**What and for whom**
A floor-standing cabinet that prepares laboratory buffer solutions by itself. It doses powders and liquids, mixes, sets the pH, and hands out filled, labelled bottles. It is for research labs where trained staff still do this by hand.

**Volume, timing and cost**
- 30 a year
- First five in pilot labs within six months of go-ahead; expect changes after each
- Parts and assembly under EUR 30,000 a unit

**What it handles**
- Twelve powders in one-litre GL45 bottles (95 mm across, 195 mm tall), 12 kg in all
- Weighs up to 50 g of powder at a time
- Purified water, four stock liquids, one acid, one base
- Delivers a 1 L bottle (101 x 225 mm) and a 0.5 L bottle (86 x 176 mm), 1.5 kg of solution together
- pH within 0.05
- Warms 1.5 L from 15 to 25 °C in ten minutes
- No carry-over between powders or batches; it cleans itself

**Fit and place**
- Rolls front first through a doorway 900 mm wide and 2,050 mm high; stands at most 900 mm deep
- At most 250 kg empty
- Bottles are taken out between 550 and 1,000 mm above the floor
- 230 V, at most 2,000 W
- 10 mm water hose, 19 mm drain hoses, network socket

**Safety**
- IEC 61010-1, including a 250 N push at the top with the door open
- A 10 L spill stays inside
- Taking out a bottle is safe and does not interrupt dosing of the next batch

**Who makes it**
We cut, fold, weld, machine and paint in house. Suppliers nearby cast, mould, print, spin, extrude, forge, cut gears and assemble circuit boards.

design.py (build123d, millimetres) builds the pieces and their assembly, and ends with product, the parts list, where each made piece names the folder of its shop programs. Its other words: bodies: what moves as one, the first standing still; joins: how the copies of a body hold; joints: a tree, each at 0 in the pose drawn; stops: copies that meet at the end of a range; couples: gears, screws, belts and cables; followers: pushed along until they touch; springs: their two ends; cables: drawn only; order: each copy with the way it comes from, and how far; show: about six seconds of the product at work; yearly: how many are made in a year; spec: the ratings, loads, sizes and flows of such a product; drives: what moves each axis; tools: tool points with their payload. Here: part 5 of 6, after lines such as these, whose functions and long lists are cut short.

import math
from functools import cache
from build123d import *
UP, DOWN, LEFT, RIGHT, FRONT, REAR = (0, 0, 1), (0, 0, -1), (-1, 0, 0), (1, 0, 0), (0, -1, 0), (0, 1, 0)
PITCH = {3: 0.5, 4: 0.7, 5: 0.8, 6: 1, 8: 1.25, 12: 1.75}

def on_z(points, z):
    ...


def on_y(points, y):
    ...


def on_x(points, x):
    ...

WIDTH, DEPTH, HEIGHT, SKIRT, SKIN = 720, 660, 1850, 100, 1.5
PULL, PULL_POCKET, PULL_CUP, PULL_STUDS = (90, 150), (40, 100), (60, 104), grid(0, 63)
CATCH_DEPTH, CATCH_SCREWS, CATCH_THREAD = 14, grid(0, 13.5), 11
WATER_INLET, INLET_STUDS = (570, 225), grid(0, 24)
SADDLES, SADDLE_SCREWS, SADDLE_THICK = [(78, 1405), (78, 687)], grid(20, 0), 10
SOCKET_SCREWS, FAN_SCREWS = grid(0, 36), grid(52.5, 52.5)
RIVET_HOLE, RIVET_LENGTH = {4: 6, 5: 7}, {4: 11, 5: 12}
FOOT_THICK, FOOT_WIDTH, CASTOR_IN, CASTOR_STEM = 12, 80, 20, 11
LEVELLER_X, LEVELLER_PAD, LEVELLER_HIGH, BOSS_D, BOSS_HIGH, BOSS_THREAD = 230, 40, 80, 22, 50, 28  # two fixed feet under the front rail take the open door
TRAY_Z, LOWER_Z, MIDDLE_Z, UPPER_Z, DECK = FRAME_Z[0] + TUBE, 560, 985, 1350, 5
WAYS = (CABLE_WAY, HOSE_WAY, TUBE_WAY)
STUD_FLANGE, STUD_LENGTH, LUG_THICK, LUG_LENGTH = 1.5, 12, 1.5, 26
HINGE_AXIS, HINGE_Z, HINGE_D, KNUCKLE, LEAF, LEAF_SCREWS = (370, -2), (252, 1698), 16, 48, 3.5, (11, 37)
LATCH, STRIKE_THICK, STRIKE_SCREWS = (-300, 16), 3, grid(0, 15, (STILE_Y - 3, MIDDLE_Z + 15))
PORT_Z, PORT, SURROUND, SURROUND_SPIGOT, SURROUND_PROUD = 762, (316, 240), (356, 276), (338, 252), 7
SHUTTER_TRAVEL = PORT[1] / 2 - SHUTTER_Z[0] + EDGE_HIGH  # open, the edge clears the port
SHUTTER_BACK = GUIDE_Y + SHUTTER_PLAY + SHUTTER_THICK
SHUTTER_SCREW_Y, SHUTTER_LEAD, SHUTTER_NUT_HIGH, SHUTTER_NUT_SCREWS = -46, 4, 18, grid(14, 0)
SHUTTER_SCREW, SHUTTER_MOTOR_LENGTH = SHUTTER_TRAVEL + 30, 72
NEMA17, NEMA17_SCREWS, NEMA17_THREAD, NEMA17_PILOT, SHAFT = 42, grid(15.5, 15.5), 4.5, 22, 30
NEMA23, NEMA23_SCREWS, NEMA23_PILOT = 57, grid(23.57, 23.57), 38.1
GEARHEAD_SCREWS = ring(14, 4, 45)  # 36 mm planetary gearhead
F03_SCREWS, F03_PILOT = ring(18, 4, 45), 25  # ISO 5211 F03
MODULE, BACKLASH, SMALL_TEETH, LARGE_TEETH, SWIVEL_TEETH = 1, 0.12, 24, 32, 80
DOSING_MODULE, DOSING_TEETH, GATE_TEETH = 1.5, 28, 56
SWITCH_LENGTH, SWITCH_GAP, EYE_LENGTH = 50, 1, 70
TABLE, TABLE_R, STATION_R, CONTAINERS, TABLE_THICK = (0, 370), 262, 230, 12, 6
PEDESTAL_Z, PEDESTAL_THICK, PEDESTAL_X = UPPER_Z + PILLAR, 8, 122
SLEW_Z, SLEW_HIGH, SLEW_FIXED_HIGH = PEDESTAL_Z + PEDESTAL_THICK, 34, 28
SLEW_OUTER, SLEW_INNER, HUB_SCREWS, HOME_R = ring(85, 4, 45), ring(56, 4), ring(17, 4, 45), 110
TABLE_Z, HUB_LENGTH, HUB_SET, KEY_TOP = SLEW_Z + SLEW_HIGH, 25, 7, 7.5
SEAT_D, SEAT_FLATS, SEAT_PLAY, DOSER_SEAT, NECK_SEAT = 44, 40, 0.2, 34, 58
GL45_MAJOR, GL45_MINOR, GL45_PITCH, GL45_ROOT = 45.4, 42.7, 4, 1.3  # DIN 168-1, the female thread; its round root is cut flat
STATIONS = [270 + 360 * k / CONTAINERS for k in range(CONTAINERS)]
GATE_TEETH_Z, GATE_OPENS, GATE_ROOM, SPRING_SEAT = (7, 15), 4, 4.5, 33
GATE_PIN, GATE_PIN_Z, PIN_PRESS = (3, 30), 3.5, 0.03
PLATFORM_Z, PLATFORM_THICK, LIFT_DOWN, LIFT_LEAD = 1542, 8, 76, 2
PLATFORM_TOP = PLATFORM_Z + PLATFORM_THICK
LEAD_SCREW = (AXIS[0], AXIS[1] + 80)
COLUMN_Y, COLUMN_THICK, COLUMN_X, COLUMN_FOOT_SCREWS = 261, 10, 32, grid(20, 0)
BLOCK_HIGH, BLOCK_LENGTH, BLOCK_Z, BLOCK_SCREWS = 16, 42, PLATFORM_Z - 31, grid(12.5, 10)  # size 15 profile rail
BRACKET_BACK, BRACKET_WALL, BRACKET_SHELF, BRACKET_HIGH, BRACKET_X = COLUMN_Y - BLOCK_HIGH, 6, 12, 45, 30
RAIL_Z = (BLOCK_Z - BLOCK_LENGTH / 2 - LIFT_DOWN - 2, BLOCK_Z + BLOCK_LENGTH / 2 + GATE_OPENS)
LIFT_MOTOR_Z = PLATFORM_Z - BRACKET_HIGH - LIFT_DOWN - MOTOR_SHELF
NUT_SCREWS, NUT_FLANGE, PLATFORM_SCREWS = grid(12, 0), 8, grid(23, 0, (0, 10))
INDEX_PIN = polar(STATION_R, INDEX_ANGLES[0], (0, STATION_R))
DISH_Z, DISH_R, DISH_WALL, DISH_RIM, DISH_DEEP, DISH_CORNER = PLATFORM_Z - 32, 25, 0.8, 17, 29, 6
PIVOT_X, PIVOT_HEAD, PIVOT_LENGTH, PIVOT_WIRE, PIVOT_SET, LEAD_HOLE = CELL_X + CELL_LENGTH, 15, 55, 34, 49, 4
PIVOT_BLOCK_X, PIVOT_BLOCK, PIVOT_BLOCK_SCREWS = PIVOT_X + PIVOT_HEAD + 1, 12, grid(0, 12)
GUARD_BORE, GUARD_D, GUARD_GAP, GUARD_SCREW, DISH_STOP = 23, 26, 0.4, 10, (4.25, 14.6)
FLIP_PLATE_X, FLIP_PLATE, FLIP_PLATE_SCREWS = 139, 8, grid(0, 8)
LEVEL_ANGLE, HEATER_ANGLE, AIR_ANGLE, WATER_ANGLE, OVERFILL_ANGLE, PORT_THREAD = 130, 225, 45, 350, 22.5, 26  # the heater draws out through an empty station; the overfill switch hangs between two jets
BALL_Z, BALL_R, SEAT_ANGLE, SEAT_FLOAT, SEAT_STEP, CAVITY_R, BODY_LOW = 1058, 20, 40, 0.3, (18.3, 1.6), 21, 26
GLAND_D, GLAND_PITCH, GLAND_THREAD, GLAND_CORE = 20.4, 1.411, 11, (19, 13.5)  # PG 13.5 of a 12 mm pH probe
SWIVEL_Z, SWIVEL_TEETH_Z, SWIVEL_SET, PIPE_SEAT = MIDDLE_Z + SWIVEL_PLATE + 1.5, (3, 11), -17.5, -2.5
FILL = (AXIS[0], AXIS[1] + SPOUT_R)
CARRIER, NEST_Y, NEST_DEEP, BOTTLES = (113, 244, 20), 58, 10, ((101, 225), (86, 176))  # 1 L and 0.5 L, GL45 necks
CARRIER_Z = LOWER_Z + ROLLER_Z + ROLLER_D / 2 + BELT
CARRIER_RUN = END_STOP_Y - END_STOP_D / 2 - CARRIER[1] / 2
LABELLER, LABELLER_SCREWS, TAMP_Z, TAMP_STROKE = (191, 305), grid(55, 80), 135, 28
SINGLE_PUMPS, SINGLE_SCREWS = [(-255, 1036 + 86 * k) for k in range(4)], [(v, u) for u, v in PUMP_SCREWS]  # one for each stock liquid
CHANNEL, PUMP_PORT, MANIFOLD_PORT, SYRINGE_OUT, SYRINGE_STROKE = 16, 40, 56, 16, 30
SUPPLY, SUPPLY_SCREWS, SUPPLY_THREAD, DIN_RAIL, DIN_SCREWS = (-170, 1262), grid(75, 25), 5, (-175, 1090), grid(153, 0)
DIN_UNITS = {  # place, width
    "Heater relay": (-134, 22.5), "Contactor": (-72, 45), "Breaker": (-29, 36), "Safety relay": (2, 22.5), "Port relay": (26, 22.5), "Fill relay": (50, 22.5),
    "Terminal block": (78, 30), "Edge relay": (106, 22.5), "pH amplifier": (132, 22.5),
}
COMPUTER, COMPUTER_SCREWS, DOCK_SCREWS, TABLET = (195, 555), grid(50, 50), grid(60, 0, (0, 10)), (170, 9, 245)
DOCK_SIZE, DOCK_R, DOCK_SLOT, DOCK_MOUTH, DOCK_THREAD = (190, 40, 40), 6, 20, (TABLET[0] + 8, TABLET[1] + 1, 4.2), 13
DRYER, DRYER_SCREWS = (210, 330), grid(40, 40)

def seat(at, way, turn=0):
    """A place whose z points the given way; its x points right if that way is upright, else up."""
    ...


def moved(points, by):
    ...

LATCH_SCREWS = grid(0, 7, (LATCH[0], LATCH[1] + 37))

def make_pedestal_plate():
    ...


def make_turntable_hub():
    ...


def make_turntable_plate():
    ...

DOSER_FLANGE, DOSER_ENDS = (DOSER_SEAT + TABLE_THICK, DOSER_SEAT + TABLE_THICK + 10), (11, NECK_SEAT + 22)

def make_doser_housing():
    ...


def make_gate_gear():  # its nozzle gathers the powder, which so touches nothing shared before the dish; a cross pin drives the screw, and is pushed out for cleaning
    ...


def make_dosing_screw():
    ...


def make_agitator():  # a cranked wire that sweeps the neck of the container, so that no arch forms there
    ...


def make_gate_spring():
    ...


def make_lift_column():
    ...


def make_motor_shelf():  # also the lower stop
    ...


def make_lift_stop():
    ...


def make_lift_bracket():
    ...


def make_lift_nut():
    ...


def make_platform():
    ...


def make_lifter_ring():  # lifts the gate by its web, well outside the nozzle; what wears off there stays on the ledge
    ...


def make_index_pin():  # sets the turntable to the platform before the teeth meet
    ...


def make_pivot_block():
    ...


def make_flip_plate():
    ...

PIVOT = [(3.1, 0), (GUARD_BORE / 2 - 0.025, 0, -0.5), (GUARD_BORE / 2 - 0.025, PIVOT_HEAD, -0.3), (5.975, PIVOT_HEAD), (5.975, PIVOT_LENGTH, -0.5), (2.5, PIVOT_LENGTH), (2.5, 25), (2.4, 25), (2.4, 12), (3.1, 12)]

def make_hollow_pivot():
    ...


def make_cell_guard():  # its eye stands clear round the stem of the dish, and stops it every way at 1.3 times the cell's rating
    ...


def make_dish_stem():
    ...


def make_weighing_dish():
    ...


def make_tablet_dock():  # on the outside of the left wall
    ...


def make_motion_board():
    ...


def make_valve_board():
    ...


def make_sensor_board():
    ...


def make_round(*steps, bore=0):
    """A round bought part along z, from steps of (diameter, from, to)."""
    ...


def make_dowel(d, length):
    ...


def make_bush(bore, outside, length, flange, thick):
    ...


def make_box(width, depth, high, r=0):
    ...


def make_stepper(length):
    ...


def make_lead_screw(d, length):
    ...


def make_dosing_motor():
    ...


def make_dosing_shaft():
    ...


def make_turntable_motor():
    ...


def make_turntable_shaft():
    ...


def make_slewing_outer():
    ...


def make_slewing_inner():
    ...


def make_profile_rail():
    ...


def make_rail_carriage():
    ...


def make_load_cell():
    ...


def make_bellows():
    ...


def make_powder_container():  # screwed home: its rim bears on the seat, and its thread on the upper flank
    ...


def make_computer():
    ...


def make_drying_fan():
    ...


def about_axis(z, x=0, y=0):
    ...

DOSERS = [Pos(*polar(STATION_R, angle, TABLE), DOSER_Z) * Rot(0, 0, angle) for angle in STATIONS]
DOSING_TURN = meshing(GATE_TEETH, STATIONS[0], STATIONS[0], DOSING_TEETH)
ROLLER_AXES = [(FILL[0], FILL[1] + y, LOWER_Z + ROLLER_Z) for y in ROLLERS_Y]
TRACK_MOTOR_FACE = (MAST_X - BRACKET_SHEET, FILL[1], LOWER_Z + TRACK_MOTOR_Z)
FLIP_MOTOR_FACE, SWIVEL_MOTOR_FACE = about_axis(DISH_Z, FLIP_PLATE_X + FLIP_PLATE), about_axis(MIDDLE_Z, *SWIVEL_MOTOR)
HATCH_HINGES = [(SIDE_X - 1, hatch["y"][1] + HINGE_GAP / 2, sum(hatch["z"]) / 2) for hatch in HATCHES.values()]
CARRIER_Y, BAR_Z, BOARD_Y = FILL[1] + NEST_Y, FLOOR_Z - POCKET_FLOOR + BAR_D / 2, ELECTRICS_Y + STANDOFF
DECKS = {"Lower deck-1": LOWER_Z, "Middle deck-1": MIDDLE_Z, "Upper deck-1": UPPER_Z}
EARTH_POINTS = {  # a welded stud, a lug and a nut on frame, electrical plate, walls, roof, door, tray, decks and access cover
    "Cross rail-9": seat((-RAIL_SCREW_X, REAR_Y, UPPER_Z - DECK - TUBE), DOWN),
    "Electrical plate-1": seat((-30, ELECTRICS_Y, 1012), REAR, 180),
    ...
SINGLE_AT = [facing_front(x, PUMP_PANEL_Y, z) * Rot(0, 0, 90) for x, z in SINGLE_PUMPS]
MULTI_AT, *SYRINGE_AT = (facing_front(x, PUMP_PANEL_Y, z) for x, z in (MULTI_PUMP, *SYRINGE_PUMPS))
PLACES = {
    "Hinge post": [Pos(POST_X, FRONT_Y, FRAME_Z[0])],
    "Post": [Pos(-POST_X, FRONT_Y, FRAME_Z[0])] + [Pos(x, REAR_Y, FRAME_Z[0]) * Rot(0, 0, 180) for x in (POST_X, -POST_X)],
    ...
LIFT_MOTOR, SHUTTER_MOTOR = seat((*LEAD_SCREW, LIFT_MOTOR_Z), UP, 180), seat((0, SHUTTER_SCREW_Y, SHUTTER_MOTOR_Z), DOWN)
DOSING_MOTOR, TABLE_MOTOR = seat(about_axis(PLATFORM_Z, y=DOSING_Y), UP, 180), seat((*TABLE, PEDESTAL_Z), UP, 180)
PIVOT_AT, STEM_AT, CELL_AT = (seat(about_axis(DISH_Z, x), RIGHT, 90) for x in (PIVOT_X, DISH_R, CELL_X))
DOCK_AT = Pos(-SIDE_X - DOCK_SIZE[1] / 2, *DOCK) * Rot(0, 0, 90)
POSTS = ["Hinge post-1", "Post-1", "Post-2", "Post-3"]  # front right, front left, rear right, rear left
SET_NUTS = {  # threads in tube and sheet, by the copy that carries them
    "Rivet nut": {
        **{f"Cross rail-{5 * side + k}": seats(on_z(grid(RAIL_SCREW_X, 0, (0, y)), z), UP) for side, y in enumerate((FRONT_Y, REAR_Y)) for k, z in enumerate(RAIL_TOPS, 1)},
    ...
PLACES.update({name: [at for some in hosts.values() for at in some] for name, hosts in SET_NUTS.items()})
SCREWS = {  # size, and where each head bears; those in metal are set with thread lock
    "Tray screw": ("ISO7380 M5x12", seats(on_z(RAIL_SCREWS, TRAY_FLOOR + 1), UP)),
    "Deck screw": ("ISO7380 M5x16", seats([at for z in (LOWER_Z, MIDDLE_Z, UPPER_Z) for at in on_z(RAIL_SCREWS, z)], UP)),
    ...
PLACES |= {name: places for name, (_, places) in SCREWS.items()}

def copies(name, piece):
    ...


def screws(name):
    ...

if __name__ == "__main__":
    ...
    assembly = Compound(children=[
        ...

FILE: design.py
        *copies("Motion board", make_motion_board()),  # Motion board
        *copies("Valve board", make_valve_board()),  # Valve board
        *copies("Sensor board", make_sensor_board()),  # Sensor board
        Pos(*COMPUTER, MIDDLE_Z) * make_computer(),  # Computer-1
        DOCK_AT * make_tablet_dock(),  # Tablet dock-1
        DOCK_AT * Pos(0, 0, DOCK_SIZE[2] - DOCK_SLOT) * make_box(*TABLET, 3),  # Tablet-1
        Pos(*DRYER, UPPER_Z) * make_drying_fan(),  # Drying fan-1
        Pos(*TABLE, PEDESTAL_Z) * make_pedestal_plate(),  # Pedestal plate-1
        TABLE_MOTOR * make_turntable_motor(),  # Turntable motor-1
        Pos(*TABLE, PEDESTAL_Z) * make_turntable_shaft(),  # Turntable shaft-1
        Pos(*TABLE, SLEW_Z) * make_slewing_outer(),  # Slewing outer ring-1
        Pos(*TABLE, SLEW_Z) * make_slewing_inner(),  # Slewing inner ring-1
        Pos(*TABLE, TABLE_Z - HUB_LENGTH) * make_turntable_hub(),  # Turntable hub-1
        Pos(*TABLE, TABLE_Z) * make_turntable_plate(),  # Turntable plate-1
        *copies("Doser housing", make_doser_housing()),  # Doser housing
        *copies("Gate gear", make_gate_gear()),  # Gate gear
        *copies("Dosing screw", make_dosing_screw()),  # Dosing screw
        *copies("Agitator", make_agitator()),  # Agitator
        *copies("Gate pin", make_dowel(*GATE_PIN)),  # Gate pin
        *copies("Gate spring", make_gate_spring()),  # Gate spring
        *copies("Powder container", make_powder_container()),  # Powder container
        *copies("Thumb screw", make_round((4, -16, -10), (2.8, -10, 0), (12, 0, 12))),  # Thumb screw
        Pos(0, COLUMN_Y, UPPER_Z) * make_lift_column(),  # Lift column-1
        Pos(0, COLUMN_Y, 0) * make_profile_rail(),  # Lift rail-1
        Pos(0, COLUMN_Y, BLOCK_Z) * make_rail_carriage(),  # Lift carriage-1

        Pos(0, COLUMN_Y, RAIL_Z[1]) * make_lift_stop(),  # Lift stop-1
        Pos(*LEAD_SCREW, LIFT_MOTOR_Z) * make_motor_shelf(),  # Motor shelf-1
        LIFT_MOTOR * make_stepper(40),  # Lift motor-1
        LIFT_MOTOR * make_lead_screw(10, 140),  # Lift lead screw-1
        Pos(*LEAD_SCREW, PLATFORM_Z) * make_lift_bracket(),  # Lift bracket-1
        Pos(*LEAD_SCREW, PLATFORM_Z - BRACKET_SHELF) * make_lift_nut(),  # Lift nut-1
        Pos(about_axis(PLATFORM_Z)) * make_platform(),  # Platform-1
        Pos(about_axis(PLATFORM_TOP)) * make_lifter_ring(),  # Lifter ring-1
        Pos(about_axis(PLATFORM_TOP, *INDEX_PIN)) * make_index_pin(),  # Index pin-1
        DOSING_MOTOR * make_dosing_motor(),  # Dosing motor-1
        seat(DOSING_MOTOR.position, UP, DOSING_TURN) * make_dosing_shaft(),  # Dosing shaft-1
        Pos(about_axis(DISH_Z, PIVOT_BLOCK_X)) * make_pivot_block(),  # Pivot block-1
        seat(about_axis(DISH_Z, PIVOT_BLOCK_X), LEFT) * make_bush(12, 14, PIVOT_BLOCK, 20, 1),  # Pivot bush-1
        seat(about_axis(DISH_Z + DISH_STOP[1], PIVOT_BLOCK_X + PIVOT_BLOCK, DISH_STOP[0]), LEFT) * make_dowel(3, 20),  # Dish stop-1
        Pos(about_axis(DISH_Z, FLIP_PLATE_X)) * make_flip_plate(),  # Flip plate-1
        PIVOT_AT * make_hollow_pivot(),  # Hollow pivot-1
        PIVOT_AT * seat((0, PIVOT[3][0], PIVOT_WIRE), REAR) * make_bush(1.5, LEAD_HOLE, 3, 6, 1),  # Lead grommet-1
        CELL_AT * make_load_cell(),  # Load cell-1
        CELL_AT * make_bellows(),  # Bellows-1
        PIVOT_AT * make_cell_guard(),  # Cell guard-1
        STEM_AT * make_dish_stem(),  # Dish stem-1
        Pos(about_axis(DISH_Z + DISH_RIM - DISH_DEEP)) * make_weighing_dish(),  # Weighing dish-1
        *screws("Tray screw"),  # Tray screw
        *screws("Deck screw"),  # Deck screw
        *screws("Roof screw"),  # Roof screw
        *screws("Front screw"),  # Front screw
        *screws("Rear screw"),  # Rear screw
        *screws("Fan screw"),  # Fan screw
        *screws("Access screw"),  # Access screw
        *screws("Socket screw"),  # Socket screw
        *screws("Catch screw"),  # Catch screw
        *screws("Post hinge screw"),  # Post hinge screw
        *screws("Door hinge screw"),  # Door hinge screw
        *screws("Strike screw"),  # Strike screw
        *screws("Grip screw"),  # Grip screw
        *screws("Saddle screw"),  # Saddle screw
        *screws("Pane block screw"),  # Pane block screw
        *screws("Surround screw"),  # Surround screw
        *screws("Guide screw"),  # Guide screw
        *screws("Shutter switch screw"),  # Shutter switch screw
        *screws("Shutter nut screw"),  # Shutter nut screw
        *screws("Shutter bracket screw"),  # Shutter bracket screw
        *screws("Shutter motor screw"),  # Shutter motor screw
        *screws("Rack screw"),  # Rack screw
        *screws("Conveyor screw"),  # Conveyor screw
        *screws("Conveyor motor screw"),  # Conveyor motor screw
        *screws("Take-up screw"),  # Take-up screw
        *screws("Lower deck screw"),  # Lower deck screw
        *screws("Drain screw"),  # Drain screw
        *screws("Pillar foot screw"),  # Pillar foot screw
        *screws("Pillar head screw"),  # Pillar head screw
        *screws("Middle deck screw"),  # Middle deck screw
        *screws("Dock screw"),  # Dock screw
        *screws("Swivel plate screw"),  # Swivel plate screw
        *screws("Swivel motor screw"),  # Swivel motor screw
        *screws("Pipe set screw"),  # Pipe set screw
        *screws("Leg foot screw"),  # Leg foot screw
        *screws("Leg head screw"),  # Leg head screw
        *screws("Chamber screw"),  # Chamber screw
        *screws("Stirrer screw"),  # Stirrer screw
        *screws("Outlet screw"),  # Outlet screw
        *screws("Actuator screw"),  # Actuator screw
        *screws("Pump screw"),  # Pump screw
        *screws("Supply screw"),  # Supply screw
        *screws("DIN rail screw"),  # DIN rail screw
        *screws("Board screw"),  # Board screw
        *screws("Bay screw"),  # Bay screw
        *screws("Column screw"),  # Column screw
        *screws("Dryer screw"),  # Dryer screw
        *screws("Gearbox screw"),  # Gearbox screw
        *screws("Hub set screw"),  # Hub set screw
        *screws("Slewing ring screw"),  # Slewing ring screw
        *screws("Turntable screw"),  # Turntable screw
        *screws("Rail screw"),  # Rail screw
        *screws("Shelf screw"),  # Shelf screw
        *screws("Stop screw"),  # Stop screw
        *screws("Lift motor screw"),  # Lift motor screw
        *screws("Carriage screw"),  # Carriage screw
        *screws("Lift nut screw"),  # Lift nut screw
        *screws("Platform screw"),  # Platform screw
        *screws("Dosing motor screw"),  # Dosing motor screw
        *screws("Flip motor screw"),  # Flip motor screw
        *screws("Pivot set screw"),  # Pivot set screw
        *screws("Cell set screw"),  # Cell set screw
        *screws("Guard screw"),  # Guard screw
        *screws("Pinion set screw"),  # Pinion set screw
    ])


# ================================================================ product
def each(name, *numbers):
    """Names of the copies of a piece: those numbered, or all."""
    return [f"{name}-{k}" for k in numbers or range(1, len(PLACES.get(name, [0])) + 1)]


def names(*items):
    return [copy for item in items for copy in ([item] if item[-1].isdigit() or item[0] == "@" else each(item))]


def made(material, finish, *pieces):
    return {name: {"folder": name.lower().replace(" ", "_"), "material": material, "finish": finish} for name in pieces}


def bought(name, material, finish, grams, *threads):
    return {"bought": name, "material": material, "finish": finish, "grams": grams} | ({"threads": [t for group in threads for t in group]} if threads else {})


def female(d, points, way, depth, pitch=None):
    return [{"male": False, "d": d, "pitch": pitch or PITCH[d], "from": p, "to": tuple(Vector(p) + Vector(way) * depth)} for p in points]


def male(d, z0, z1, pitch=None):
    return [{"male": True, "d": d, "pitch": pitch or PITCH[d], "from": (0, 0, z0), "to": (0, 0, z1)}]


def studs(points):
    return [thread | {"male": True} for thread in female(4, on_x(points, 0), LEFT, 9)]


WHITE, BLACK, GREY, NATURAL = "#f2f2f4 paint", "#101012 plastic", "#8a8d92 paint", "#e9e6dc plastic"
ALUMINIUM, STAINLESS, ACETAL = "aluminium 6061-T6", "stainless steel 304", "acetal (POM)"
MOTOR_THREADS = female(3, on_z(NEMA17_SCREWS, 0), DOWN, NEMA17_THREAD)
STEPPER = "NEMA 17 stepper 24 V 1.5 A 0.45 N m with encoder"
LIFT_DRIVE = "NEMA 17 stepper 24 V 1.5 A 0.4 N m with lead screw Tr10x2"
SHUTTER_DRIVE = "NEMA 17 stepper 24 V 1.5 A 0.45 N m with encoder, driver with an inhibit input for each direction, and lead screw Tr8x4 (P2, two starts)"
DOSING_DRIVE = "NEMA 17 stepper 24 V 1 A 0.16 N m with planetary gearbox 5:1"
TABLE_DRIVE = "NEMA 23 stepper 24 V 3 A 1.2 N m with encoder, driver and planetary gearbox 15:1"
SLEWING_RING, PROFILE_RAIL = "polymer slewing ring bearing 100 x 185 x 34", "profile rail MGN15 with carriage"
STIRRER, ACTUATOR = "motorless magnetic stirrer 24 V 20 W with PTFE stir bar 8 x 40", "quarter-turn gearmotor actuator 24 V 6 N m with end switches, shuts when unpowered, ISO 5211 F03"
SINGLE, MULTI = "peristaltic pump, 1 channel, NEMA 17 stepper 24 V 1.5 A", "peristaltic pump, 4 channels in parallel, NEMA 23 stepper 24 V 1.5 A"
SYRINGE, PIANO = "syringe pump, 30 mm stroke, stepper motor 24 V 1 A with driver, encoder and 2-port valve", "piano hinge 32 x 400, weld-on"
LABEL_UNIT = "print-and-apply labeller 24 V 40 W with USB and a motor-driven tamp"
FLANGED_BEARING, KERB_STRIP = "flanged ball bearing F688-2RS, stainless, 8 x 16 x 5", "self-adhesive solid rubber strip 6 x 10, cut to length"

PIECES = {
    **made("mild steel S235", GREY, "Hinge post", "Post", "Cross rail", "Side rail", "Foot plate", "Foot boss", "Ballast"),
    **made("steel DC01", WHITE, "Right panel", "Left panel", "Rear panel", "Top panel", "Upper hatch", "Lower hatch", "Hatch strike", "Hatch stop", "Service cover", "Cover strip", "Access cover"),
    **made("mild steel S235", "zinc steel", "Door strike"),
    **made("galvanised steel DX51D", "zinc steel", "Electrical plate"),
    **made("aluminium 5052-H32", WHITE, "Door skin", "Door cap"),
    **made("aluminium 6063-T6", WHITE, "Hinge stile", "Latch stile"),
    **made(ALUMINIUM, "#101012 paint", "Port plate", "Shutter"),
    **made(ALUMINIUM, "aluminium", "Lower deck", "Middle deck", "Upper deck", "End stop", "Pillar", "Chamber leg", "Support plate", "Swivel plate", "Pedestal plate"),
    **made(ALUMINIUM, "aluminium", "Turntable hub", "Turntable plate", "Lift column", "Lift stop", "Motor shelf", "Lift bracket", "Platform", "Pivot block", "Flip plate"),
    **made(ALUMINIUM, "aluminium", "Idler roller", "Drive roller", "Cell guard"),
    **made(STAINLESS, "stainless steel", "Drip tray", "Wet rack", "Reservoir rack", "Conveyor side", "Sensor mast", "Actuator bracket", "Pump panel", "Stock panel", "Shutter bracket", "Gate spring"),
    **made("stainless steel 303", "stainless steel", "Large pinion", "Dosing pinion", "Hollow pivot", "Index pin", "Idler axle", "Lifter ring"),
    **made("stainless steel 316", "stainless steel", "Dosing screw", "Agitator", "Weighing dish", "Dish stem", "Valve stem", "Swivel gear", "Pivot pipe"),
    **made("brass C360", "brass", "Small pinion"),
    **made(ACETAL, BLACK, "Port surround", "Shutter guide", "Pane block", "Belt bed", "Tablet dock", "Bottle carrier", "Gate gear"),
    **made(ACETAL, "#f4f4f0 plastic", "Doser housing"),
    **made("PP", NATURAL, "Chamber floor", "Chamber shell", "Chamber dome", "Spray ring", "Inlet funnel", "Valve body", "Valve outlet", "Drain block", "Drain pipe", "Drain funnel", "Storage cup"),
    **made("PTFE", "#ffffff plastic", "Valve seat"),
    **made("FR4", "green", "Motion board", "Valve board", "Sensor board"),
    **{name: {"bought": size, "material": STAINLESS, "finish": "stainless steel"} for name, (size, _) in SCREWS.items()},
    "Saddle screw": {"bought": SCREWS["Saddle screw"][0], "material": STAINLESS, "finish": WHITE},
    "Gate pin": {"bought": "ISO2338 3x30", "material": "stainless steel 316", "finish": "stainless steel"},
    "Dish stop": {"bought": "ISO2338 3x20", "material": STAINLESS, "finish": "stainless steel"},
    "Bottle peg": {"bought": "ISO2338 8x80", "material": STAINLESS, "finish": "stainless steel"},
    "Foot nut": {"bought": "ISO4035 M12"},
    **{name: {"bought": "BEARING 6900", "material": "stainless steel 420", "finish": "stainless steel"} for name in ("Idler outer ring", "Idler inner ring")},  # sealed
    **{
        name: {"bought": f"ISO4032 M{d}", "material": STAINLESS, "finish": "stainless steel"}
        for name, d in (("Pull nut", 4), ("Inlet nut", 4), ("Cover nut", 3), ("Earth nut", 5), ("Take-up nut", 4))
    },
    "Cover stud": {"bought": "STUD M3x10", "finish": WHITE},
    "Clinch nut": {"bought": "CLINCH M5", "material": "stainless steel 420", "finish": "stainless steel"},  # hardened, for stainless sheet
    "Switch nut": {"bought": "ISO4035 M8x1", "material": STAINLESS, "finish": "stainless steel"},
    "Sensor nut": {"bought": "ISO4035 M12x1", "material": STAINLESS, "finish": "stainless steel"},
    "Tray washer": {"bought": "NYLON M5"},
    "Medium clinch nut": {"bought": "CLINCH M4", "material": "stainless steel 420", "finish": "stainless steel"},  # hardened, for stainless sheet
    "Small clinch nut": {"bought": "CLINCH M3"},
    "Rivet nut": bought("flush-head rivet nut M5", STAINLESS, "stainless steel", 2, female(5, [(0, 0, 0)], DOWN, RIVET_LENGTH[5])),
    "Small rivet nut": bought("flush-head rivet nut M4", STAINLESS, "stainless steel", 1.3, female(4, [(0, 0, 0)], DOWN, RIVET_LENGTH[4])),
    **{name: bought("weld-on aluminium earth stud M5x12 with flange", "aluminium 5052-H32", "aluminium", 1, male(5, STUD_FLANGE, STUD_LENGTH)) for name in ("Door earth stud", "Deck earth stud")},
    "Tray earth stud": bought("weld-on stainless earth stud M5x12 with flange", STAINLESS, "stainless steel", 3, male(5, STUD_FLANGE, STUD_LENGTH)),
    "Earth stud": bought("weld-on earth stud M5x12 with flange", "steel", "copper", 3, male(5, STUD_FLANGE, STUD_LENGTH)),
    "Earth lug": bought("toothed ring lug M5 for 1.5 mm2", "copper", "tin", 2),
    "Standoff": {"bought": "STANDOFF M3x12"},
    "Stem seal": {"bought": "ORING 7.5x1.5", "material": "rubber EPDM"},
    "Seat seal": {"bought": "ORING 37x2", "material": "rubber EPDM"},
    "Lead grommet": bought("grommet 4 x 1.5", "silicone", "black rubber", 0.1),
    "Swivel seal": {"bought": "ORING 22.5x2", "material": "rubber EPDM"},
    "Outlet seal": {"bought": "ORING 39x2", "material": "rubber EPDM"},
    "Thumb screw": bought("captive knurled thumb screw M4x16, thread 6 long", STAINLESS, "stainless steel", 11, male(4, -10, -16)),
    "Castor": bought("levelling castor 100 high, stem M12, 250 kg", "steel", "#303234 paint", 850, male(12, SKIRT, SKIRT + CASTOR_STEM)),
    "Levelling foot": bought("rigid levelling foot 40, stem M12x60", "steel", "zinc steel", 150, male(12, 20, LEVELLER_HIGH)),
    **{name: bought(KERB_STRIP, "rubber EPDM", "black rubber", grams) for name, grams in (("Lower kerb", 175), ("Middle kerb", 140), ("Upper kerb", 105))},
    "Deck drain": bought("hose tail 19 mm, M20 x 1.5 x 5", "PP", GREY, 8, male(20, 0, DECK, 1.5)),
    "Grommet": bought("open grommet 62 x 56", "rubber EPDM", "black rubber", 10),
    "Wall grommet": bought("open grommet 12 x 9", "rubber EPDM", "black rubber", 0.5),
    "Wall shim": bought("shim washer 4.3 x 12, 2 thick or as the frame needs", STAINLESS, "stainless steel", 1.5),
    "Cable saddle": bought("cable saddle 28 x 7 with two M3 inserts", "PA6", NATURAL, 5, female(3, on_x(SADDLE_SCREWS, 0), LEFT, SADDLE_THICK)),
    "Hatch hinge": bought(PIANO, "steel DC01", WHITE, 60),
    "Hatch leaf": bought(PIANO, "steel DC01", WHITE, 55),
    "Hatch catch": bought("magnetic catch 15 N", "PA6", NATURAL, 22, female(4, on_x(CATCH_SCREWS, 0), LEFT, CATCH_THREAD)),
    "Hatch switch": bought("inductive safety switch M8 24 V, senses steel at 2 mm", STAINLESS, "chrome", 14, male(8, 0, -SWITCH_LENGTH, 1)),
    "Pull": bought("flush pull 90 x 150 with finger lip and M4 studs", STAINLESS, "#77756c paint", 240, studs(PULL_STUDS)),
    "Water inlet": bought("panel quick coupling for 10 mm water hose, with M4 studs", "stainless steel 316", "stainless steel", 150, studs(INLET_STUDS)),
    "Emergency stop button": bought("emergency stop button 22 mm, 2 NC", "PA6", "#c8201a plastic", 60, male(22, 0, -16, 1.5)),
    "Reset button": bought("push button 22 mm, 1 NO", "PA6", "#3a6ab0 plastic", 35, male(22, 0, -16, 1.5)),
    "Button nut": bought("ring nut M22 x 1.5", "PA6", BLACK, 3, female(22, [(0, 0, 0)], UP, 5, 1.5)),
    "Mains inlet": bought("IEC C14 inlet 230 V 10 A with switch, fuse and filter", "PA6 V0", BLACK, 110),
    "Network socket": bought("RJ45 panel socket", "PA6", BLACK, 25),
    "Drain outlet": bought("flanged bulkhead hose tail 19 mm", "PP", GREY, 20),
    "Exhaust fan": bought("fan 120 mm 24 V 3 W", "PBT-GF30", BLACK, 150, female(4, on_z(FAN_SCREWS, 0), DOWN, 25)),
    "Hinge pin half": bought("lift-off flag hinge 16 x 96, pin half", STAINLESS, "chrome", 125),
    "Hinge socket half": bought("lift-off flag hinge 16 x 96, socket half", STAINLESS, "chrome", 100),
    "Door latch": bought("magnetic door lock 24 V 3 W with safety switch, holds 300 N, and 30 N when off", "PA6", "#d8b010 plastic", 180, female(5, on_z(moved(LATCH_SCREWS, (-LATCH[0], -LATCH[1])), 0), UP, 10)),
    "Door gasket": bought("self-adhesive soft lip seal 8 x 4.5", "rubber EPDM", "#d8d8d8 rubber", 35),
    "Head gasket": bought("self-adhesive soft lip seal 8 x 6", "rubber EPDM", "#d8d8d8 rubber", 15),
    "Door grip": bought("bow handle, screws 128 apart", ALUMINIUM, WHITE, 75),
    "Pane tape": bought("structural glazing tape 15 x 1", "acrylic", BLACK, 65),
    "Port tape": bought("structural glazing tape 12 x 1", "acrylic", BLACK, 18),
    "Port packing": bought("self-adhesive glazing strip 6 x 4, fitted at 3.5", "rubber EPDM", "black rubber", 25),
    "Safety edge": bought("self-adhesive safety edge 8 x 20, 24 V, trips at 10 N, overtravel 12 mm", "rubber EPDM", "black rubber", 45),
    "Shutter switch": bought("inductive flat safety switch 24 V, 2 channels, senses all metals at 8 mm", "PBT-GF30", "#d8b010 plastic", 20),
    "Shutter nut": bought("nut block for lead screw Tr8x4 (P2, two starts)", ACETAL, BLACK, 30, female(8, [(0, 0, SHUTTER_NUT_HIGH / 2)], DOWN, SHUTTER_NUT_HIGH, SHUTTER_LEAD)),
    "Lift nut": bought("flange nut for lead screw Tr10x2", ACETAL, BLACK, 10, female(10, [(0, 0, -NUT_FLANGE)], UP, NUT_FLANGE + 11, LIFT_LEAD)),
    "Pane": bought("toughened glass 6 mm, dark tint, cut to size", "glass", "#08080a plastic", 14000),
    "Shutter motor": bought(SHUTTER_DRIVE, "steel", "#26282a paint", 360, MOTOR_THREADS),
    "Shutter lead screw": bought(SHUTTER_DRIVE, STAINLESS, "stainless steel", 190, male(8, 3, SHUTTER_SCREW, SHUTTER_LEAD)),
    "Reservoir": bought("HDPE bottle 2 L with vented GL45 cap and dip tube", "HDPE", NATURAL, 150),
    "Water heater": bought("vented hot-water tank 5 L 230 V 1500 W with float valve, overflow, earth stud, thermostat and thermal cut-out", STAINLESS, "stainless steel", 4500),
    "Purifier": bought("water purifier, 2 cartridges with outlet filter and two outlets", "PP", "#3a6ab0 plastic", 4200),
    "Wash pump": bought("diaphragm pressure pump 24 V 50 W 4 bar", "PP", BLACK, 1800),
    "Inlet valve": bought("solenoid water valve 24 V 5 W, normally closed, with check valve and 2 bar reducer", "PP", BLACK, 300),
    "Detergent injector": bought("solenoid injection pump 24 V 8 W with check valve", "PP", "#3a6ab0 plastic", 240),
    "Leak sensor": bought("leak sensor 24 V, self-adhesive", "ABS", "#d8b010 plastic", 20),
    "Drive outer ring": bought(FLANGED_BEARING, "stainless steel 420", "stainless steel", 3),
    "Drive inner ring": bought(FLANGED_BEARING, "stainless steel 420", "stainless steel", 1.4),
    "Swivel bush": bought("flanged polymer bush 20 x 23 x 9.5", "PA6", "#55585a plastic", 2),
    "Pivot bush": bought("flanged polymer bush 12 x 14 x 13", "PA6", "#55585a plastic", 1),
    "Belt": bought("endless conveyor belt with a sliding back of polyester fabric, 100 x 591, taken up by 0.2 %", "TPU", "#2a5fa8 rubber", 105),
    "Litre bottle": bought("laboratory bottle 1 L, GL45", "glass", "clear", 550) | {"prop": True},
    "Half-litre bottle": bought("laboratory bottle 0.5 L, GL45", "glass", "clear", 330) | {"prop": True},
    "Bottle sensor": bought("photoelectric sensor M12 24 V", STAINLESS, "chrome", 30, male(12, 0, -EYE_LENGTH, 1)),
    "Proximity switch": bought("inductive home and limit switch M8 24 V, senses all metals at 2 mm", STAINLESS, "chrome", 12, male(8, 0, -SWITCH_LENGTH, 1)),
    "Stepper": bought(STEPPER, "steel", "#26282a paint", 300, MOTOR_THREADS),
    "Stepper rotor": bought(STEPPER, "steel", "steel", 100),
    "Labeller": bought(LABEL_UNIT, "steel", "#c9cbcd paint", 4400, female(5, on_z(LABELLER_SCREWS, 0), UP, 10)),
    "Label tamp": bought(LABEL_UNIT, ALUMINIUM, "aluminium", 100),
    "Tamp pad": bought("soft foam tamp pad 46 x 56 for round bottles", "foam", "#55585a rubber", 3),
    "Hose tail": bought("swivel elbow with hose tail 19 mm, M20 x 1.5", "PP", GREY, 16, male(20, 0, 8, 1.5)),
    "Conductivity probe": bought("conductivity probe M12", "stainless steel 316", BLACK, 45, male(12, 0, -10, 1)),
    "Inlet needle": bought("PEEK inlet needle with M6 fitting for 3.2 mm tube", "PPS-GF40", "#c2a878 plastic", 2, male(6, 0, -PORT_THREAD)),
    "Water needle": bought("PEEK inlet needle with M10 x 1 fitting for 6 mm tube", "PPS-GF40", "#c2a878 plastic", 5, male(10, 0, -PORT_THREAD, 1)),
    "Hose fitting": bought("push-in fitting 8 mm, M10 x 1, with sealing ring and inside hexagon", "PP", "#3a6ab0 plastic", 4, male(10, 0, -14, 1)),
    "Level sensor": bought("ultrasonic level sensor M12 24 V", "stainless steel 316", "stainless steel", 25, male(12, 0, -PORT_THREAD, 1)),
    "Overfill switch": bought("optical level switch M12 24 V with splash sleeve, opens when wet", "PPSU", "#c2a878 plastic", 15, male(12, 0, -PORT_THREAD, 1)),
    "Immersion heater": bought("screw-in heater 230 V 150 W, self-limiting PTC at its tip, with earth lead, thermostat and thermal fuse", "stainless steel 316", "stainless steel", 150, male(14, 0, -PORT_THREAD, 1.5)),
    "Stirrer coils": bought(STIRRER, "PP", "#9a5a30 plastic", 1100),
    "Stir bar": bought(STIRRER, "PTFE", "#ffffff plastic", 9),
    "Valve ball": bought("valve ball DN20, 40 mm, slotted", "stainless steel 316", "chrome", 165),
    "pH probe": bought("pH probe 12 x 120, solid gel for any mounting angle, with PG 13.5 gland and sealing ring", "glass", "#3a6ab0 plastic", 45, male(GLAND_D, 0, -10, GLAND_PITCH)),
    "Temperature probe": bought("Pt1000 probe M8 with sealing ring", "stainless steel 316", "stainless steel", 20, male(8, 0, -15, 1)),
    "Valve actuator": bought(ACTUATOR, "PA6-GF30", "#d06018 plastic", 330, female(5, on_x(F03_SCREWS, 0), RIGHT, 10)),
    "Actuator output": bought(ACTUATOR, "steel", "steel", 25),
    "Single pump": bought(SINGLE, "PA6-GF30", "#c9cbcd plastic", 420),
    "Single pump rotor": bought(SINGLE, "steel", "stainless steel", 160),
    "Four-channel pump": bought(MULTI, "PA6-GF30", "#c9cbcd plastic", 1150),
    "Four-channel rotor": bought(MULTI, "steel", "stainless steel", 350),
    "Syringe pump": bought(SYRINGE, ALUMINIUM, "#26282a paint", 850),
    "Syringe plunger": bought(SYRINGE, "PTFE", "stainless steel", 40),
    "Power supply": bought("power supply 230 V to 24 V 13.4 A 320 W", ALUMINIUM, "aluminium", 900, female(4, on_z(SUPPLY_SCREWS, 0), UP, SUPPLY_THREAD)),
    "DIN rail": bought("DIN rail 35 x 7.5", "steel", "zinc steel", 90),
    "Breaker": bought("residual-current breaker 230 V 10 A 30 mA, DIN clip", "PA6 V0", NATURAL, 200),
    "Safety relay": bought("safety relay 24 V, 2 channels, DIN clip", "PA6 V0", "#d8b010 plastic", 180),
    "Port relay": bought("safety relay 24 V, 2 channels, 4 contacts 6 A and a signal contact, restarts by itself, DIN clip", "PA6 V0", "#d8b010 plastic", 190),
    "Fill relay": bought("level relay 24 V, 2 inputs, 4 contacts 6 A and a signal contact, DIN clip", "PA6 V0", GREY, 150),
    "Contactor": bought("contactor 24 V coil, 4 poles 20 A, DIN clip", "PA6 V0", GREY, 300),
    "Heater relay": bought("solid-state relay 230 V 10 A, 24 V input, DIN clip", "PA6 V0", BLACK, 150),
    "Terminal block": bought("fused terminal block 24 V with earth terminal, DIN clip", "PA6 V0", GREY, 90),
    "Edge relay": bought("safety-edge relay 24 V with safety contact and signal contact, DIN clip", "PA6 V0", "#d8b010 plastic", 150),
    "pH amplifier": bought("isolating pH amplifier 24 V, guarded coaxial input, floating output, DIN clip", "PA6 V0", GREY, 120),
    "Computer": bought("fanless control PC 24 V 30 W", ALUMINIUM, "#26282a paint", 1200, female(5, on_z(COMPUTER_SCREWS, 0), UP, 10)),
    "Tablet": bought("touch tablet 10 inch", ALUMINIUM, BLACK, 520),
    "Drying fan": bought("blower 24 V 15 W with HEPA filter", "PP", "#c9cbcd plastic", 520, female(5, on_z(DRYER_SCREWS, 0), UP, 10)),
    "Turntable motor": bought(TABLE_DRIVE, "steel", "#26282a paint", 1900, female(5, on_z(NEMA23_SCREWS, 0), DOWN, 12)),
    "Turntable shaft": bought(TABLE_DRIVE, "steel", "steel", 350),
    "Slewing outer ring": bought(SLEWING_RING, ALUMINIUM, "#3c3e40 paint", 700),
    "Slewing inner ring": bought(SLEWING_RING, ALUMINIUM, "aluminium", 600, female(5, on_z(SLEW_INNER, SLEW_HIGH), DOWN, 14)),
    "Powder container": bought("HDPE bottle 1 L, GL45", "HDPE", NATURAL, 95),
    "Lift rail": bought(PROFILE_RAIL, "stainless steel 420", "steel", 130),
    "Lift carriage": bought(PROFILE_RAIL, "stainless steel 420", "steel", 60, female(3, on_y(BLOCK_SCREWS, -BLOCK_HIGH), REAR, 5.5)),
    "Lift motor": bought(LIFT_DRIVE, "steel", "#26282a paint", 240, MOTOR_THREADS),
    "Lift lead screw": bought(LIFT_DRIVE, STAINLESS, "stainless steel", 160, male(10, 3, 140, LIFT_LEAD)),
    "Dosing motor": bought(DOSING_DRIVE, "steel", "#26282a paint", 300, female(3, on_z(GEARHEAD_SCREWS, 0), DOWN, 6)),
    "Dosing shaft": bought(DOSING_DRIVE, "steel", "steel", 70),
    "Load cell": bought("bending-beam load cell 200 g", ALUMINIUM, "aluminium", 12),
    "Bellows": bought("silicone bellows 14 x 35", "silicone", "#d86a50 rubber", 2),
}

GATES, CONTAINER_JOINTS = ([f"{name} {k}" for k in range(1, CONTAINERS + 1)] for name in ("gate", "container"))
STOCK_PUMPS, SYRINGES = [f"stock pump {k}" for k in range(1, len(SINGLE_PUMPS) + 1)], ("acid syringe", "base syringe")
ROLLERS = ("front idler", "front roller", "rear roller", "rear idler")
NUT_HOSTS = {nut: host for name, hosts in SET_NUTS.items() for nut, host in zip(each(name), [host for host, some in hosts.items() for _ in some])}
BODIES = {
    "frame": names("Hinge post", "Post", "Cross rail", "Side rail", "Foot plate", "Castor"),
    "door": names("Door skin", "Door cap", "Hinge stile", "Latch stile", "Hinge socket half", "Door hinge screw", "Door strike", "Strike screw", "Door gasket", "Pane", "Port surround")
    + names("Port plate", "Surround screw", "Shutter guide", "Guide screw", "Shutter bracket", "Shutter bracket screw", "Shutter motor", "Shutter motor screw")
    + names("Pane tape", "Port tape", "Port packing", "Door grip", "Grip screw", "Pane block", "Pane block screw", "Shutter switch", "Shutter switch screw", "Door earth stud", "Earth lug-7", "Earth nut-7")
    + [nut for nut, host in NUT_HOSTS.items() if "stile" in host],
    "shutter": names("Shutter", "Safety edge", "Shutter nut", "Shutter nut screw"),
    "shutter screw": names("Shutter lead screw"),
    "upper hatch": names("Upper hatch", "Hatch leaf-1", "Hatch catch-1", "Pull-1") + each("Pull nut", 1, 2) + each("Catch screw", 1, 2),
    "lower hatch": names("Lower hatch", "Hatch leaf-2", "Hatch catch-2", "Pull-2") + each("Pull nut", 3, 4) + each("Catch screw", 3, 4),
    "turntable": names("Turntable plate", "Turntable hub", "Turntable shaft", "Hub set screw", "Slewing inner ring", "Turntable screw", "Doser housing", "Gate spring", "Thumb screw"),
    **{container: [copy] for container, copy in zip(CONTAINER_JOINTS, each("Powder container"))},
    **{gate: [f"{name}-{k}" for name in ("Gate gear", "Dosing screw", "Agitator", "Gate pin")] for k, gate in enumerate(GATES, 1)},
    "platform": names("Lift carriage", "Lift bracket", "Carriage screw", "Lift nut", "Lift nut screw", "Platform", "Platform screw", "Lifter ring", "Dosing motor", "Dosing motor screw")
    + names("Index pin", "Pivot block", "Pivot bush", "Dish stop", "Flip plate", "Stepper-3", "Flip motor screw"),
    "lift screw": names("Lift lead screw"),
    "dosing pinion": names("Dosing shaft", "Dosing pinion", "Pinion set screw-5"),
    "dish": names("Stepper rotor-3", "Hollow pivot", "Lead grommet", "Load cell", "Bellows", "Dish stem", "Weighing dish", "Pivot set screw", "Cell set screw", "Cell guard", "Guard screw"),
    "stir bar": names("Stir bar"),
    "valve": names("Valve ball", "Valve stem", "Stem seal", "Actuator output"),
    "pipe": names("Swivel gear", "Pivot pipe", "Pipe set screw"),
    "pipe pinion": names("Stepper rotor-2", "Small pinion-2", "Pinion set screw-2"),
    "carrier": names("Bottle carrier", "Bottle peg", "Litre bottle", "Half-litre bottle"),
    "conveyor pinion": names("Stepper rotor-1", "Small pinion-1", "Pinion set screw-1"),
    "front idler": names("Idler roller-1") + each("Idler outer ring", 1, 2),
    "front roller": names("Drive roller-1", "Large pinion-1", "Pinion set screw-3") + each("Drive inner ring", 1, 3),
    "rear roller": names("Drive roller-2", "Large pinion-2", "Pinion set screw-4") + each("Drive inner ring", 2, 4),
    "rear idler": names("Idler roller-2") + each("Idler outer ring", 3, 4),
    **{f"single rotor {k}": [rotor] for k, rotor in enumerate(each("Single pump rotor"), 1)},
    "four-channel rotor": names("Four-channel rotor"),
    **{f"plunger {k}": [plunger] for k, plunger in enumerate(each("Syringe plunger"), 1)},
    "tamp": names("Label tamp", "Tamp pad"),
}


def join(kind, base, *items):
    return [[copy, base, kind] for copy in names(*items)]


JOINS = [
    # The frame, the door and the tray are TIG-welded; hinges, strikes and strips are spot-welded to the wall; the chamber is butt-welded, the other PP by hot gas.
    *[[rail, post, "weld"] for k, rail in enumerate(each("Cross rail")) for post in POSTS[2 * (k // 5) :][:2]],
    *[[rail, post, "weld"] for k, rail in enumerate(each("Side rail")[:6]) for post in POSTS[k // 3 :: 2]],
    *[[bearer, rail, "weld"] for bearer in each("Side rail", 7, 8) for rail in each("Cross rail", 3, 8)],
    *join("weld", "Cross rail-1", "Foot boss"),
    *[["Ballast-1", rail, "weld"] for rail in ("Cross rail-6", "Side rail-4")],
    *[[plate, post, "weld"] for plate, post in zip(each("Foot plate"), POSTS)],
    *join("weld", "Door skin-1", "Door cap", "Hinge stile", "Latch stile"),
    *join("weld", "Drip tray-1", "Wet rack", "Reservoir rack"),
    *join("weld", "Right panel-1", "Hatch hinge", "Hatch strike", "Hatch stop", "Cover strip"),
    *[[stud, host, "weld"] for stud, host in zip(names(*each("Earth stud")[:6], "Door earth stud", "Tray earth stud", "Deck earth stud", "Earth stud-7"), EARTH_POINTS)],
    ["Hatch leaf-1", "Upper hatch-1", "weld"],
    ["Hatch leaf-2", "Lower hatch-1", "weld"],
    ["Dish stem-1", "Weighing dish-1", "weld"],
    *[[wire, screw, "weld"] for wire, screw in zip(each("Agitator"), each("Dosing screw"))],
    *join("weld", "Chamber floor-1", "Chamber shell", "Valve body"),
    *join("weld", "Chamber dome-1", "Chamber shell", "Spray ring"),
    ["Inlet funnel-1", "Spray ring-1", "weld"],
    *join("weld", "Drain pipe-1", "Drain block", "Drain funnel"),
    # Tape seals the pane, which stands on its blocks, and bonds the port plate, which stands on the surround; the pipe is sealed into its socket.
    *join("glue", "Door skin-1", "Pane tape", "Door gasket"),
    *join("glue", "Pane-1", "Pane tape", "Port tape", "Port packing"),
    ["Port plate-1", "Port tape-1", "glue"],
    ["Head gasket-1", "Cross rail-5", "glue"],
    ["Safety edge-1", "Shutter-1", "glue"],
    ["Leak sensor-1", "Drip tray-1", "glue"],
    ["Pivot pipe-1", "Swivel gear-1", "glue"],
    ["Lifter ring-1", "Platform-1", "glue"],
    ["Tamp pad-1", "Label tamp-1", "glue"],
    *[[f"{level} kerb-1", f"{level} deck-1", "glue"] for level in ("Lower", "Middle", "Upper")],
    # Grommets hold by a lip behind the sheet, and polymer bushes by their oversize; both are drawn plain
    *[[grommet, host, "press"] for grommet, host in zip(each("Grommet"), [deck for deck in DECKS for _ in WAYS] + ["Electrical plate-1"])],
    ["Wall grommet-1", "Left panel-1", "press"],
    *[[ring, f"Conveyor side-{k // 2 + 1}", "press"] for k, ring in enumerate(each("Drive outer ring"))],
    *[[ring, f"Drive roller-{k % 2 + 1}", "press"] for k, ring in enumerate(each("Drive inner ring"))],
    *[[ring, f"Idler roller-{k // 2 + 1}", "press"] for k, ring in enumerate(each("Idler outer ring"))],
    *join("press", "Bottle carrier-1", "Bottle peg"),
    *[[pin, host, "press"] for name in ("Gate gear", "Dosing screw") for pin, host in zip(each("Gate pin"), each(name))],
    *[[nut, host, "crimp" if "rivet" in nut.lower() else "press"] for nut, host in NUT_HOSTS.items()],
    *join("press", "Service cover-1", "Cover stud"),
    *join("press", "Electrical plate-1", "Standoff"),
    ["Swivel bush-1", "Swivel plate-1", "press"],
    ["Pivot bush-1", "Pivot block-1", "press"],
    ["Index pin-1", "Platform-1", "press"],
    ["Dish stop-1", "Pivot block-1", "press"],
    ["Bellows-1", "Load cell-1", "press"],
    ["Lead grommet-1", "Hollow pivot-1", "press"],
    *join("clamp", "DIN rail-1", *DIN_UNITS),  # by their own spring clips
    *join("rests", "Drip tray-1", "Reservoir"),
    *join("rests", "Bottle carrier-1", "Litre bottle", "Half-litre bottle"),
    ["Storage cup-1", "Pillar-1", "rests"],
    ["Tablet-1", "Tablet dock-1", "rests"],
]


def joint(name, kind, on, moves, at, axis, limits=None, **more):
    return {"name": name, "type": kind, "on": on, "moves": moves, "at": tuple(at), "axis": axis} | ({"range": limits} if limits else {}) | more

JOINTS = [
    joint("door", "hinge", "frame", "door", (*HINGE_AXIS, HINGE_Z[0]), UP, (0, 200), lifts_off=True),
    joint("shutter", "slide", "door", "shutter", (0, SHUTTER_BACK, PORT_Z), UP, (0, SHUTTER_TRAVEL)),
    joint("shutter screw", "hinge", "door", "shutter screw", SHUTTER_MOTOR.position, UP),
    joint("upper hatch", "hinge", "frame", "upper hatch", HATCH_HINGES[0], UP, (0, 120)),  # a little further on, the edges of hatch and wall meet
    joint("lower hatch", "hinge", "frame", "lower hatch", HATCH_HINGES[1], UP, (0, 120)),
    joint("turntable", "hinge", "frame", "turntable", (*TABLE, TABLE_Z), UP, after={"lift": -LIFT_DOWN}),
    *[joint(gate, "turn-slide", "turntable", gate, at.position, UP, {"slide": (0, GATE_ROOM)}) for gate, at in zip(GATES, DOSERS)],
    *[  # a container is screwed home by hand; for filling, its doser is turned to the upper hatch and taken out with it
        joint(name, "screw", "turntable", name, at.position, UP, (0, 360 * (DOSER_ENDS[1] - NECK_SEAT) / GL45_PITCH), pitch=GL45_PITCH, comes_out=True, after={"lift": -LIFT_DOWN, "turntable": 360 - angle})
        for name, at, angle in zip(CONTAINER_JOINTS, DOSERS, STATIONS)
    ],
    joint("lift", "slide", "frame", "platform", (0, BRACKET_BACK, BLOCK_Z), UP, (-LIFT_DOWN, GATE_OPENS)),
    joint("lift screw", "hinge", "frame", "lift screw", LIFT_MOTOR.position, UP),
    joint("dosing pinion", "hinge", "platform", "dosing pinion", DOSING_MOTOR.position, UP),
    joint("dish flip", "hinge", "platform", "dish", PIVOT_AT.position, RIGHT, (0, 180)),
    joint("stirrer", "hinge", "frame", "stir bar", about_axis(BAR_Z), UP, slack=True),  # the bar lies loose in its pocket, and the field centres it
    joint("valve", "hinge", "frame", "valve", about_axis(BALL_Z), RIGHT, (0, 90)),
    joint("pivot pipe", "hinge", "frame", "pipe", about_axis(SWIVEL_Z), UP, (-90, 90)),
    joint("pipe pinion", "hinge", "frame", "pipe pinion", SWIVEL_MOTOR_FACE, UP),
    joint("bottle", "slide", "frame", "carrier", (FILL[0], CARRIER_Y, CARRIER_Z), REAR, (-CARRIER_RUN - NEST_Y, CARRIER_RUN - NEST_Y), lifts_off=True),
    joint("conveyor pinion", "hinge", "frame", "conveyor pinion", TRACK_MOTOR_FACE, RIGHT),
    *[joint(name, "hinge", "frame", name, at, RIGHT) for name, at in zip(ROLLERS, ROLLER_AXES)],
    *[joint(name, "hinge", "frame", f"single rotor {k}", at.position, REAR) for k, (name, at) in enumerate(zip(STOCK_PUMPS, SINGLE_AT), 1)],
    joint("four-channel pump", "hinge", "frame", "four-channel rotor", MULTI_AT.position, REAR),
    *[joint(name, "slide", "frame", f"plunger {k}", (at * Pos(0, 0, SYRINGE_OUT)).position, DOWN, (0, SYRINGE_STROKE)) for k, (name, at) in enumerate(zip(SYRINGES, SYRINGE_AT), 1)],
    joint("label tamp", "slide", "frame", "tamp", (LABELLER[0], FILL[1], LOWER_Z + TAMP_Z), LEFT, (0, TAMP_STROKE), after={"bottle": -2 * NEST_Y}),
]
COUPLES = [
    {"follows": "shutter screw", "drive": "shutter", "ratio": -360 / SHUTTER_LEAD, "between": ["Shutter lead screw-1", "Shutter nut-1"]},
    {"follows": "lift screw", "drive": "lift", "ratio": -360 / LIFT_LEAD, "between": ["Lift lead screw-1", "Lift nut-1"]},
    # The lift rises from LIFT_MESH at 2 mm/s while the pinion creeps round, and it meshes with whichever gate the turntable has brought; only gate 1 is coupled here
    {"follows": "dosing pinion", "drive": "gate 1.turn", "ratio": -GATE_TEETH / DOSING_TEETH, "between": ["Dosing pinion-1", "Gate gear-1"]},
    {"follows": "pipe pinion", "drive": "pivot pipe", "ratio": -SWIVEL_TEETH / SMALL_TEETH, "between": ["Small pinion-2", "Swivel gear-1"]},
    {"follows": "rear roller", "drive": "bottle", "friction": True, "between": ["Drive roller-2", "Bottle carrier-1"]},
    {"follows": "conveyor pinion", "drive": "rear roller", "ratio": -LARGE_TEETH / SMALL_TEETH, "between": ["Small pinion-1", "Large pinion-2"]},
    {"follows": "front roller", "drive": "conveyor pinion", "ratio": -SMALL_TEETH / LARGE_TEETH, "between": ["Large pinion-1", "Small pinion-1"]},
    {"follows": "front idler", "drive": "front roller", "belt": "Belt-1", "between": ["Idler roller-1", "Drive roller-1"]},
    {"follows": "rear idler", "drive": "rear roller", "belt": "Belt-2", "between": ["Idler roller-2", "Drive roller-2"]},
]
STOPS = [
    ("door", 0, "Door strike-1", "Door latch-1"),
    ("door", 200, "Door skin-1", "Right panel-1"),
    ("upper hatch", 0, "Upper hatch-1", "Hatch stop-1"),
    ("lower hatch", 0, "Lower hatch-1", "Hatch stop-2"),
    ("shutter", 0, "Shutter-1", "Shutter guide-1"),
    ("shutter", SHUTTER_TRAVEL, "Shutter-1", "Shutter guide-1"),
    *[(name, 0, container, housing) for name, container, housing in zip(CONTAINER_JOINTS, each("Powder container"), each("Doser housing"))],
    ("lift", -LIFT_DOWN, "Lift bracket-1", "Motor shelf-1"),
    ("lift", GATE_OPENS, "Lift carriage-1", "Lift stop-1"),
    ("dish flip", 0, "Guard screw-1", "Dish stop-1"),
    ("bottle", -CARRIER_RUN - NEST_Y, "Bottle carrier-1", "End stop-1"),
    ("bottle", CARRIER_RUN - NEST_Y, "Bottle carrier-1", "End stop-2"),
]
DRIVES = [  # joint, fixed and moving part, rated, peak, speed
    ("turntable", "Turntable motor-1", "Turntable shaft-1", 10, 16, 36),
    ("lift", "Lift motor-1", "Lift lead screw-1", 200, 300, 20),
    ("gate 1.turn", "Dosing motor-1", "Dosing shaft-1", 0.9, 1.4, 630),
    ("dish flip", "Stepper-3", "Stepper rotor-3", 0.25, 0.45, 180),
    ("stirrer", "Stirrer coils-1", "Stir bar-1", 0.02, 0.03, 7200),
    ("valve", "Valve actuator-1", "Actuator output-1", 4, 6, 30),
    ("pivot pipe", "Stepper-2", "Stepper rotor-2", 0.8, 1.3, 60),
    ("bottle", "Stepper-1", "Stepper rotor-1", 20, 32, 50),
    ("shutter", "Shutter motor-1", "Shutter lead screw-1", 100, 150, 40),  # the safety edge bars its way down only
    *[(name, pump, rotor, 0.4, 0.45, 1800) for name, pump, rotor in zip(STOCK_PUMPS, each("Single pump"), each("Single pump rotor"))],
    ("four-channel pump", "Four-channel pump-1", "Four-channel rotor-1", 1, 1.2, 1800),
    *[(name, pump, plunger, 100, 120, 10) for name, pump, plunger in zip(SYRINGES, each("Syringe pump"), each("Syringe plunger"))],
    ("label tamp", "Labeller-1", "Label tamp-1", 10, 15, 100),
]


# ---------------------------------------------------------------- order of assembly
def put(way, travel, *items, **more):
    return [{"put": names(*items), "from": tuple(way), "travel": travel} | more]


def first(*items):
    return [{"put": names(*items)}]


def group(name, *steps):
    return [{"group": name, "steps": [step for some in steps for step in some]}]


def along(path, *items, **more):
    return [{"put": names(*items), "path": path} | more]


def straight_in(travel, *items):
    """Copies that come along their own axes, one step for each way that their heads point."""
    ways = {}
    for copy in items:
        name, _, number = copy.rpartition("-")
        ways.setdefault(tuple(round(v, 4) + 0 for v in Plane(PLACES[name][int(number) - 1]).z_dir), []).append(copy)
    return [step for way, some in ways.items() for step in put(way, travel, *some)]


def drive_in(name, *numbers):
    return straight_in(int(SCREWS[name][0].rpartition("x")[2]) + 2, *each(name, *numbers))


def set_nuts(*hosts):
    return straight_in(15, *[nut for nut, host in NUT_HOSTS.items() if host in names(*hosts)])


def earth(*numbers):
    return [step for name in ("Earth lug", "Earth nut") for step in straight_in(15, *each(name, *numbers))]


def weld_stud(number, name="Earth stud"):
    return straight_in(10, f"{name}-{number}")


def units(way, travel, fixed, moving):
    return [step for pair in zip(each(fixed), each(moving)) for step in put(way, travel, *pair)]


def reach_in(way, out, name, *numbers):
    """Screws inside the frame, which are brought in from the front or the rear."""
    return along([tuple(Vector(way) * 50), tuple(Vector(out) * 300)], *each(name, *numbers))


FRAME_STEPS = [
    first("Hinge post"), put(LEFT, 40, *each("Cross rail", 1, 2, 3, 4, 5)), put(LEFT, 40, "Post-1"), put(REAR, 40, "Side rail"), put(REAR, 40, "Post-2", "Post-3"),
    put(REAR, 40, *each("Cross rail", 6, 7, 8, 9, 10)), put(UP, 40, "Ballast"), put(DOWN, 20, "Foot plate", "Foot boss"), weld_stud(1),
    put(DOWN, 20, "Castor", "Foot nut"), put(DOWN, 30, "Levelling foot"),
    set_nuts("Cross rail", *POSTS), earth(1),
]
WET_STEPS = [
    first("Drip tray"), weld_stud(1, "Tray earth stud"), earth(8), group("rack", first("Wet rack"), set_nuts("Wet rack")), put(UP, 50, "@rack"), put(UP, 50, "Reservoir rack"),
    put(UP, 30, "Water heater", "Purifier", "Wash pump", "Inlet valve", "Detergent injector", "Leak sensor"),
    drive_in("Rack screw"), put(UP, 110, "Reservoir"),
]


def bearing(way, kind, *numbers):
    return [step for k in numbers for step in put(way, 35, f"{kind} outer ring-{k}", f"{kind} inner ring-{k}")]


CONVEYOR_STEPS = [
    first("Conveyor side-1"), set_nuts("Conveyor side-1"), bearing(RIGHT, "Drive", 1, 2), put(RIGHT, 10, "Belt bed", "End stop"), drive_in("Conveyor screw", *range(1, 7)), put(RIGHT, 30, "Drive roller"),
    *[
        group(f"idler {k}", first(f"Idler roller-{k}"), bearing(LEFT, "Idler", 2 * k - 1), put(RIGHT, 140, f"Idler axle-{k}"), bearing(RIGHT, "Idler", 2 * k)) + put(RIGHT, 30, f"@idler {k}")
        for k in (1, 2)
    ],
    [{"put": each("Belt"), "in_place": "threaded"}],
    group("right side", first("Conveyor side-2"), set_nuts("Conveyor side-2"), bearing(LEFT, "Drive", 3, 4)), put(RIGHT, 40, "@right side"), drive_in("Conveyor screw", *range(7, 13)),
    put(DOWN, 20, "Take-up nut"), drive_in("Take-up screw"),
    put(LEFT, 20, "Large pinion-1", "Large pinion-2"), drive_in("Pinion set screw", 3, 4),
]
MAST_STEPS = [
    first("Sensor mast"), set_nuts("Sensor mast"), put(LEFT, 35, "Stepper-1", "Stepper rotor-1"), drive_in("Conveyor motor screw"), put(RIGHT, 20, "Small pinion-1"), drive_in("Pinion set screw", 1),
    put(LEFT, 25, "Bottle sensor-2", "Bottle sensor-3"), put(LEFT, 55, "Sensor nut-2", "Sensor nut-3"),
]
LOWER_STEPS = [
    first("Lower deck"), weld_stud(1, "Deck earth stud"), earth(9), put(UP, 12, *each("Grommet", 1, 2, 3), "Lower kerb"),
    group("conveyor", *CONVEYOR_STEPS), put(UP, 20, "@conveyor"), group("mast", *MAST_STEPS), put(LEFT, 40, "@mast"),
    put(UP, 20, "Labeller", "Label tamp"), put(UP, 60, "Tamp pad"), drive_in("Lower deck screw"), put(DOWN, 70, "Bottle sensor-1"), put(DOWN, 10, "Sensor nut-1"),
    group("drain", first("Drain block"), put(UP, 15, "Drain pipe"), put(UP, 15, "Drain funnel"), put(RIGHT, 25, "Conductivity probe")), put(UP, 20, "@drain"), drive_in("Drain screw"),
    put(DOWN, 15, "Hose tail"), put(UP, 20, "Pillar-1"), drive_in("Pillar foot screw", 1), put(UP, 30, "Storage cup"),
    group("carrier", first("Bottle carrier"), put(UP, 20, "Bottle peg")), along([(0, 0, 20), (0, 240, 0)], "@carrier"), put(UP, 80, "Litre bottle", "Half-litre bottle"),
]
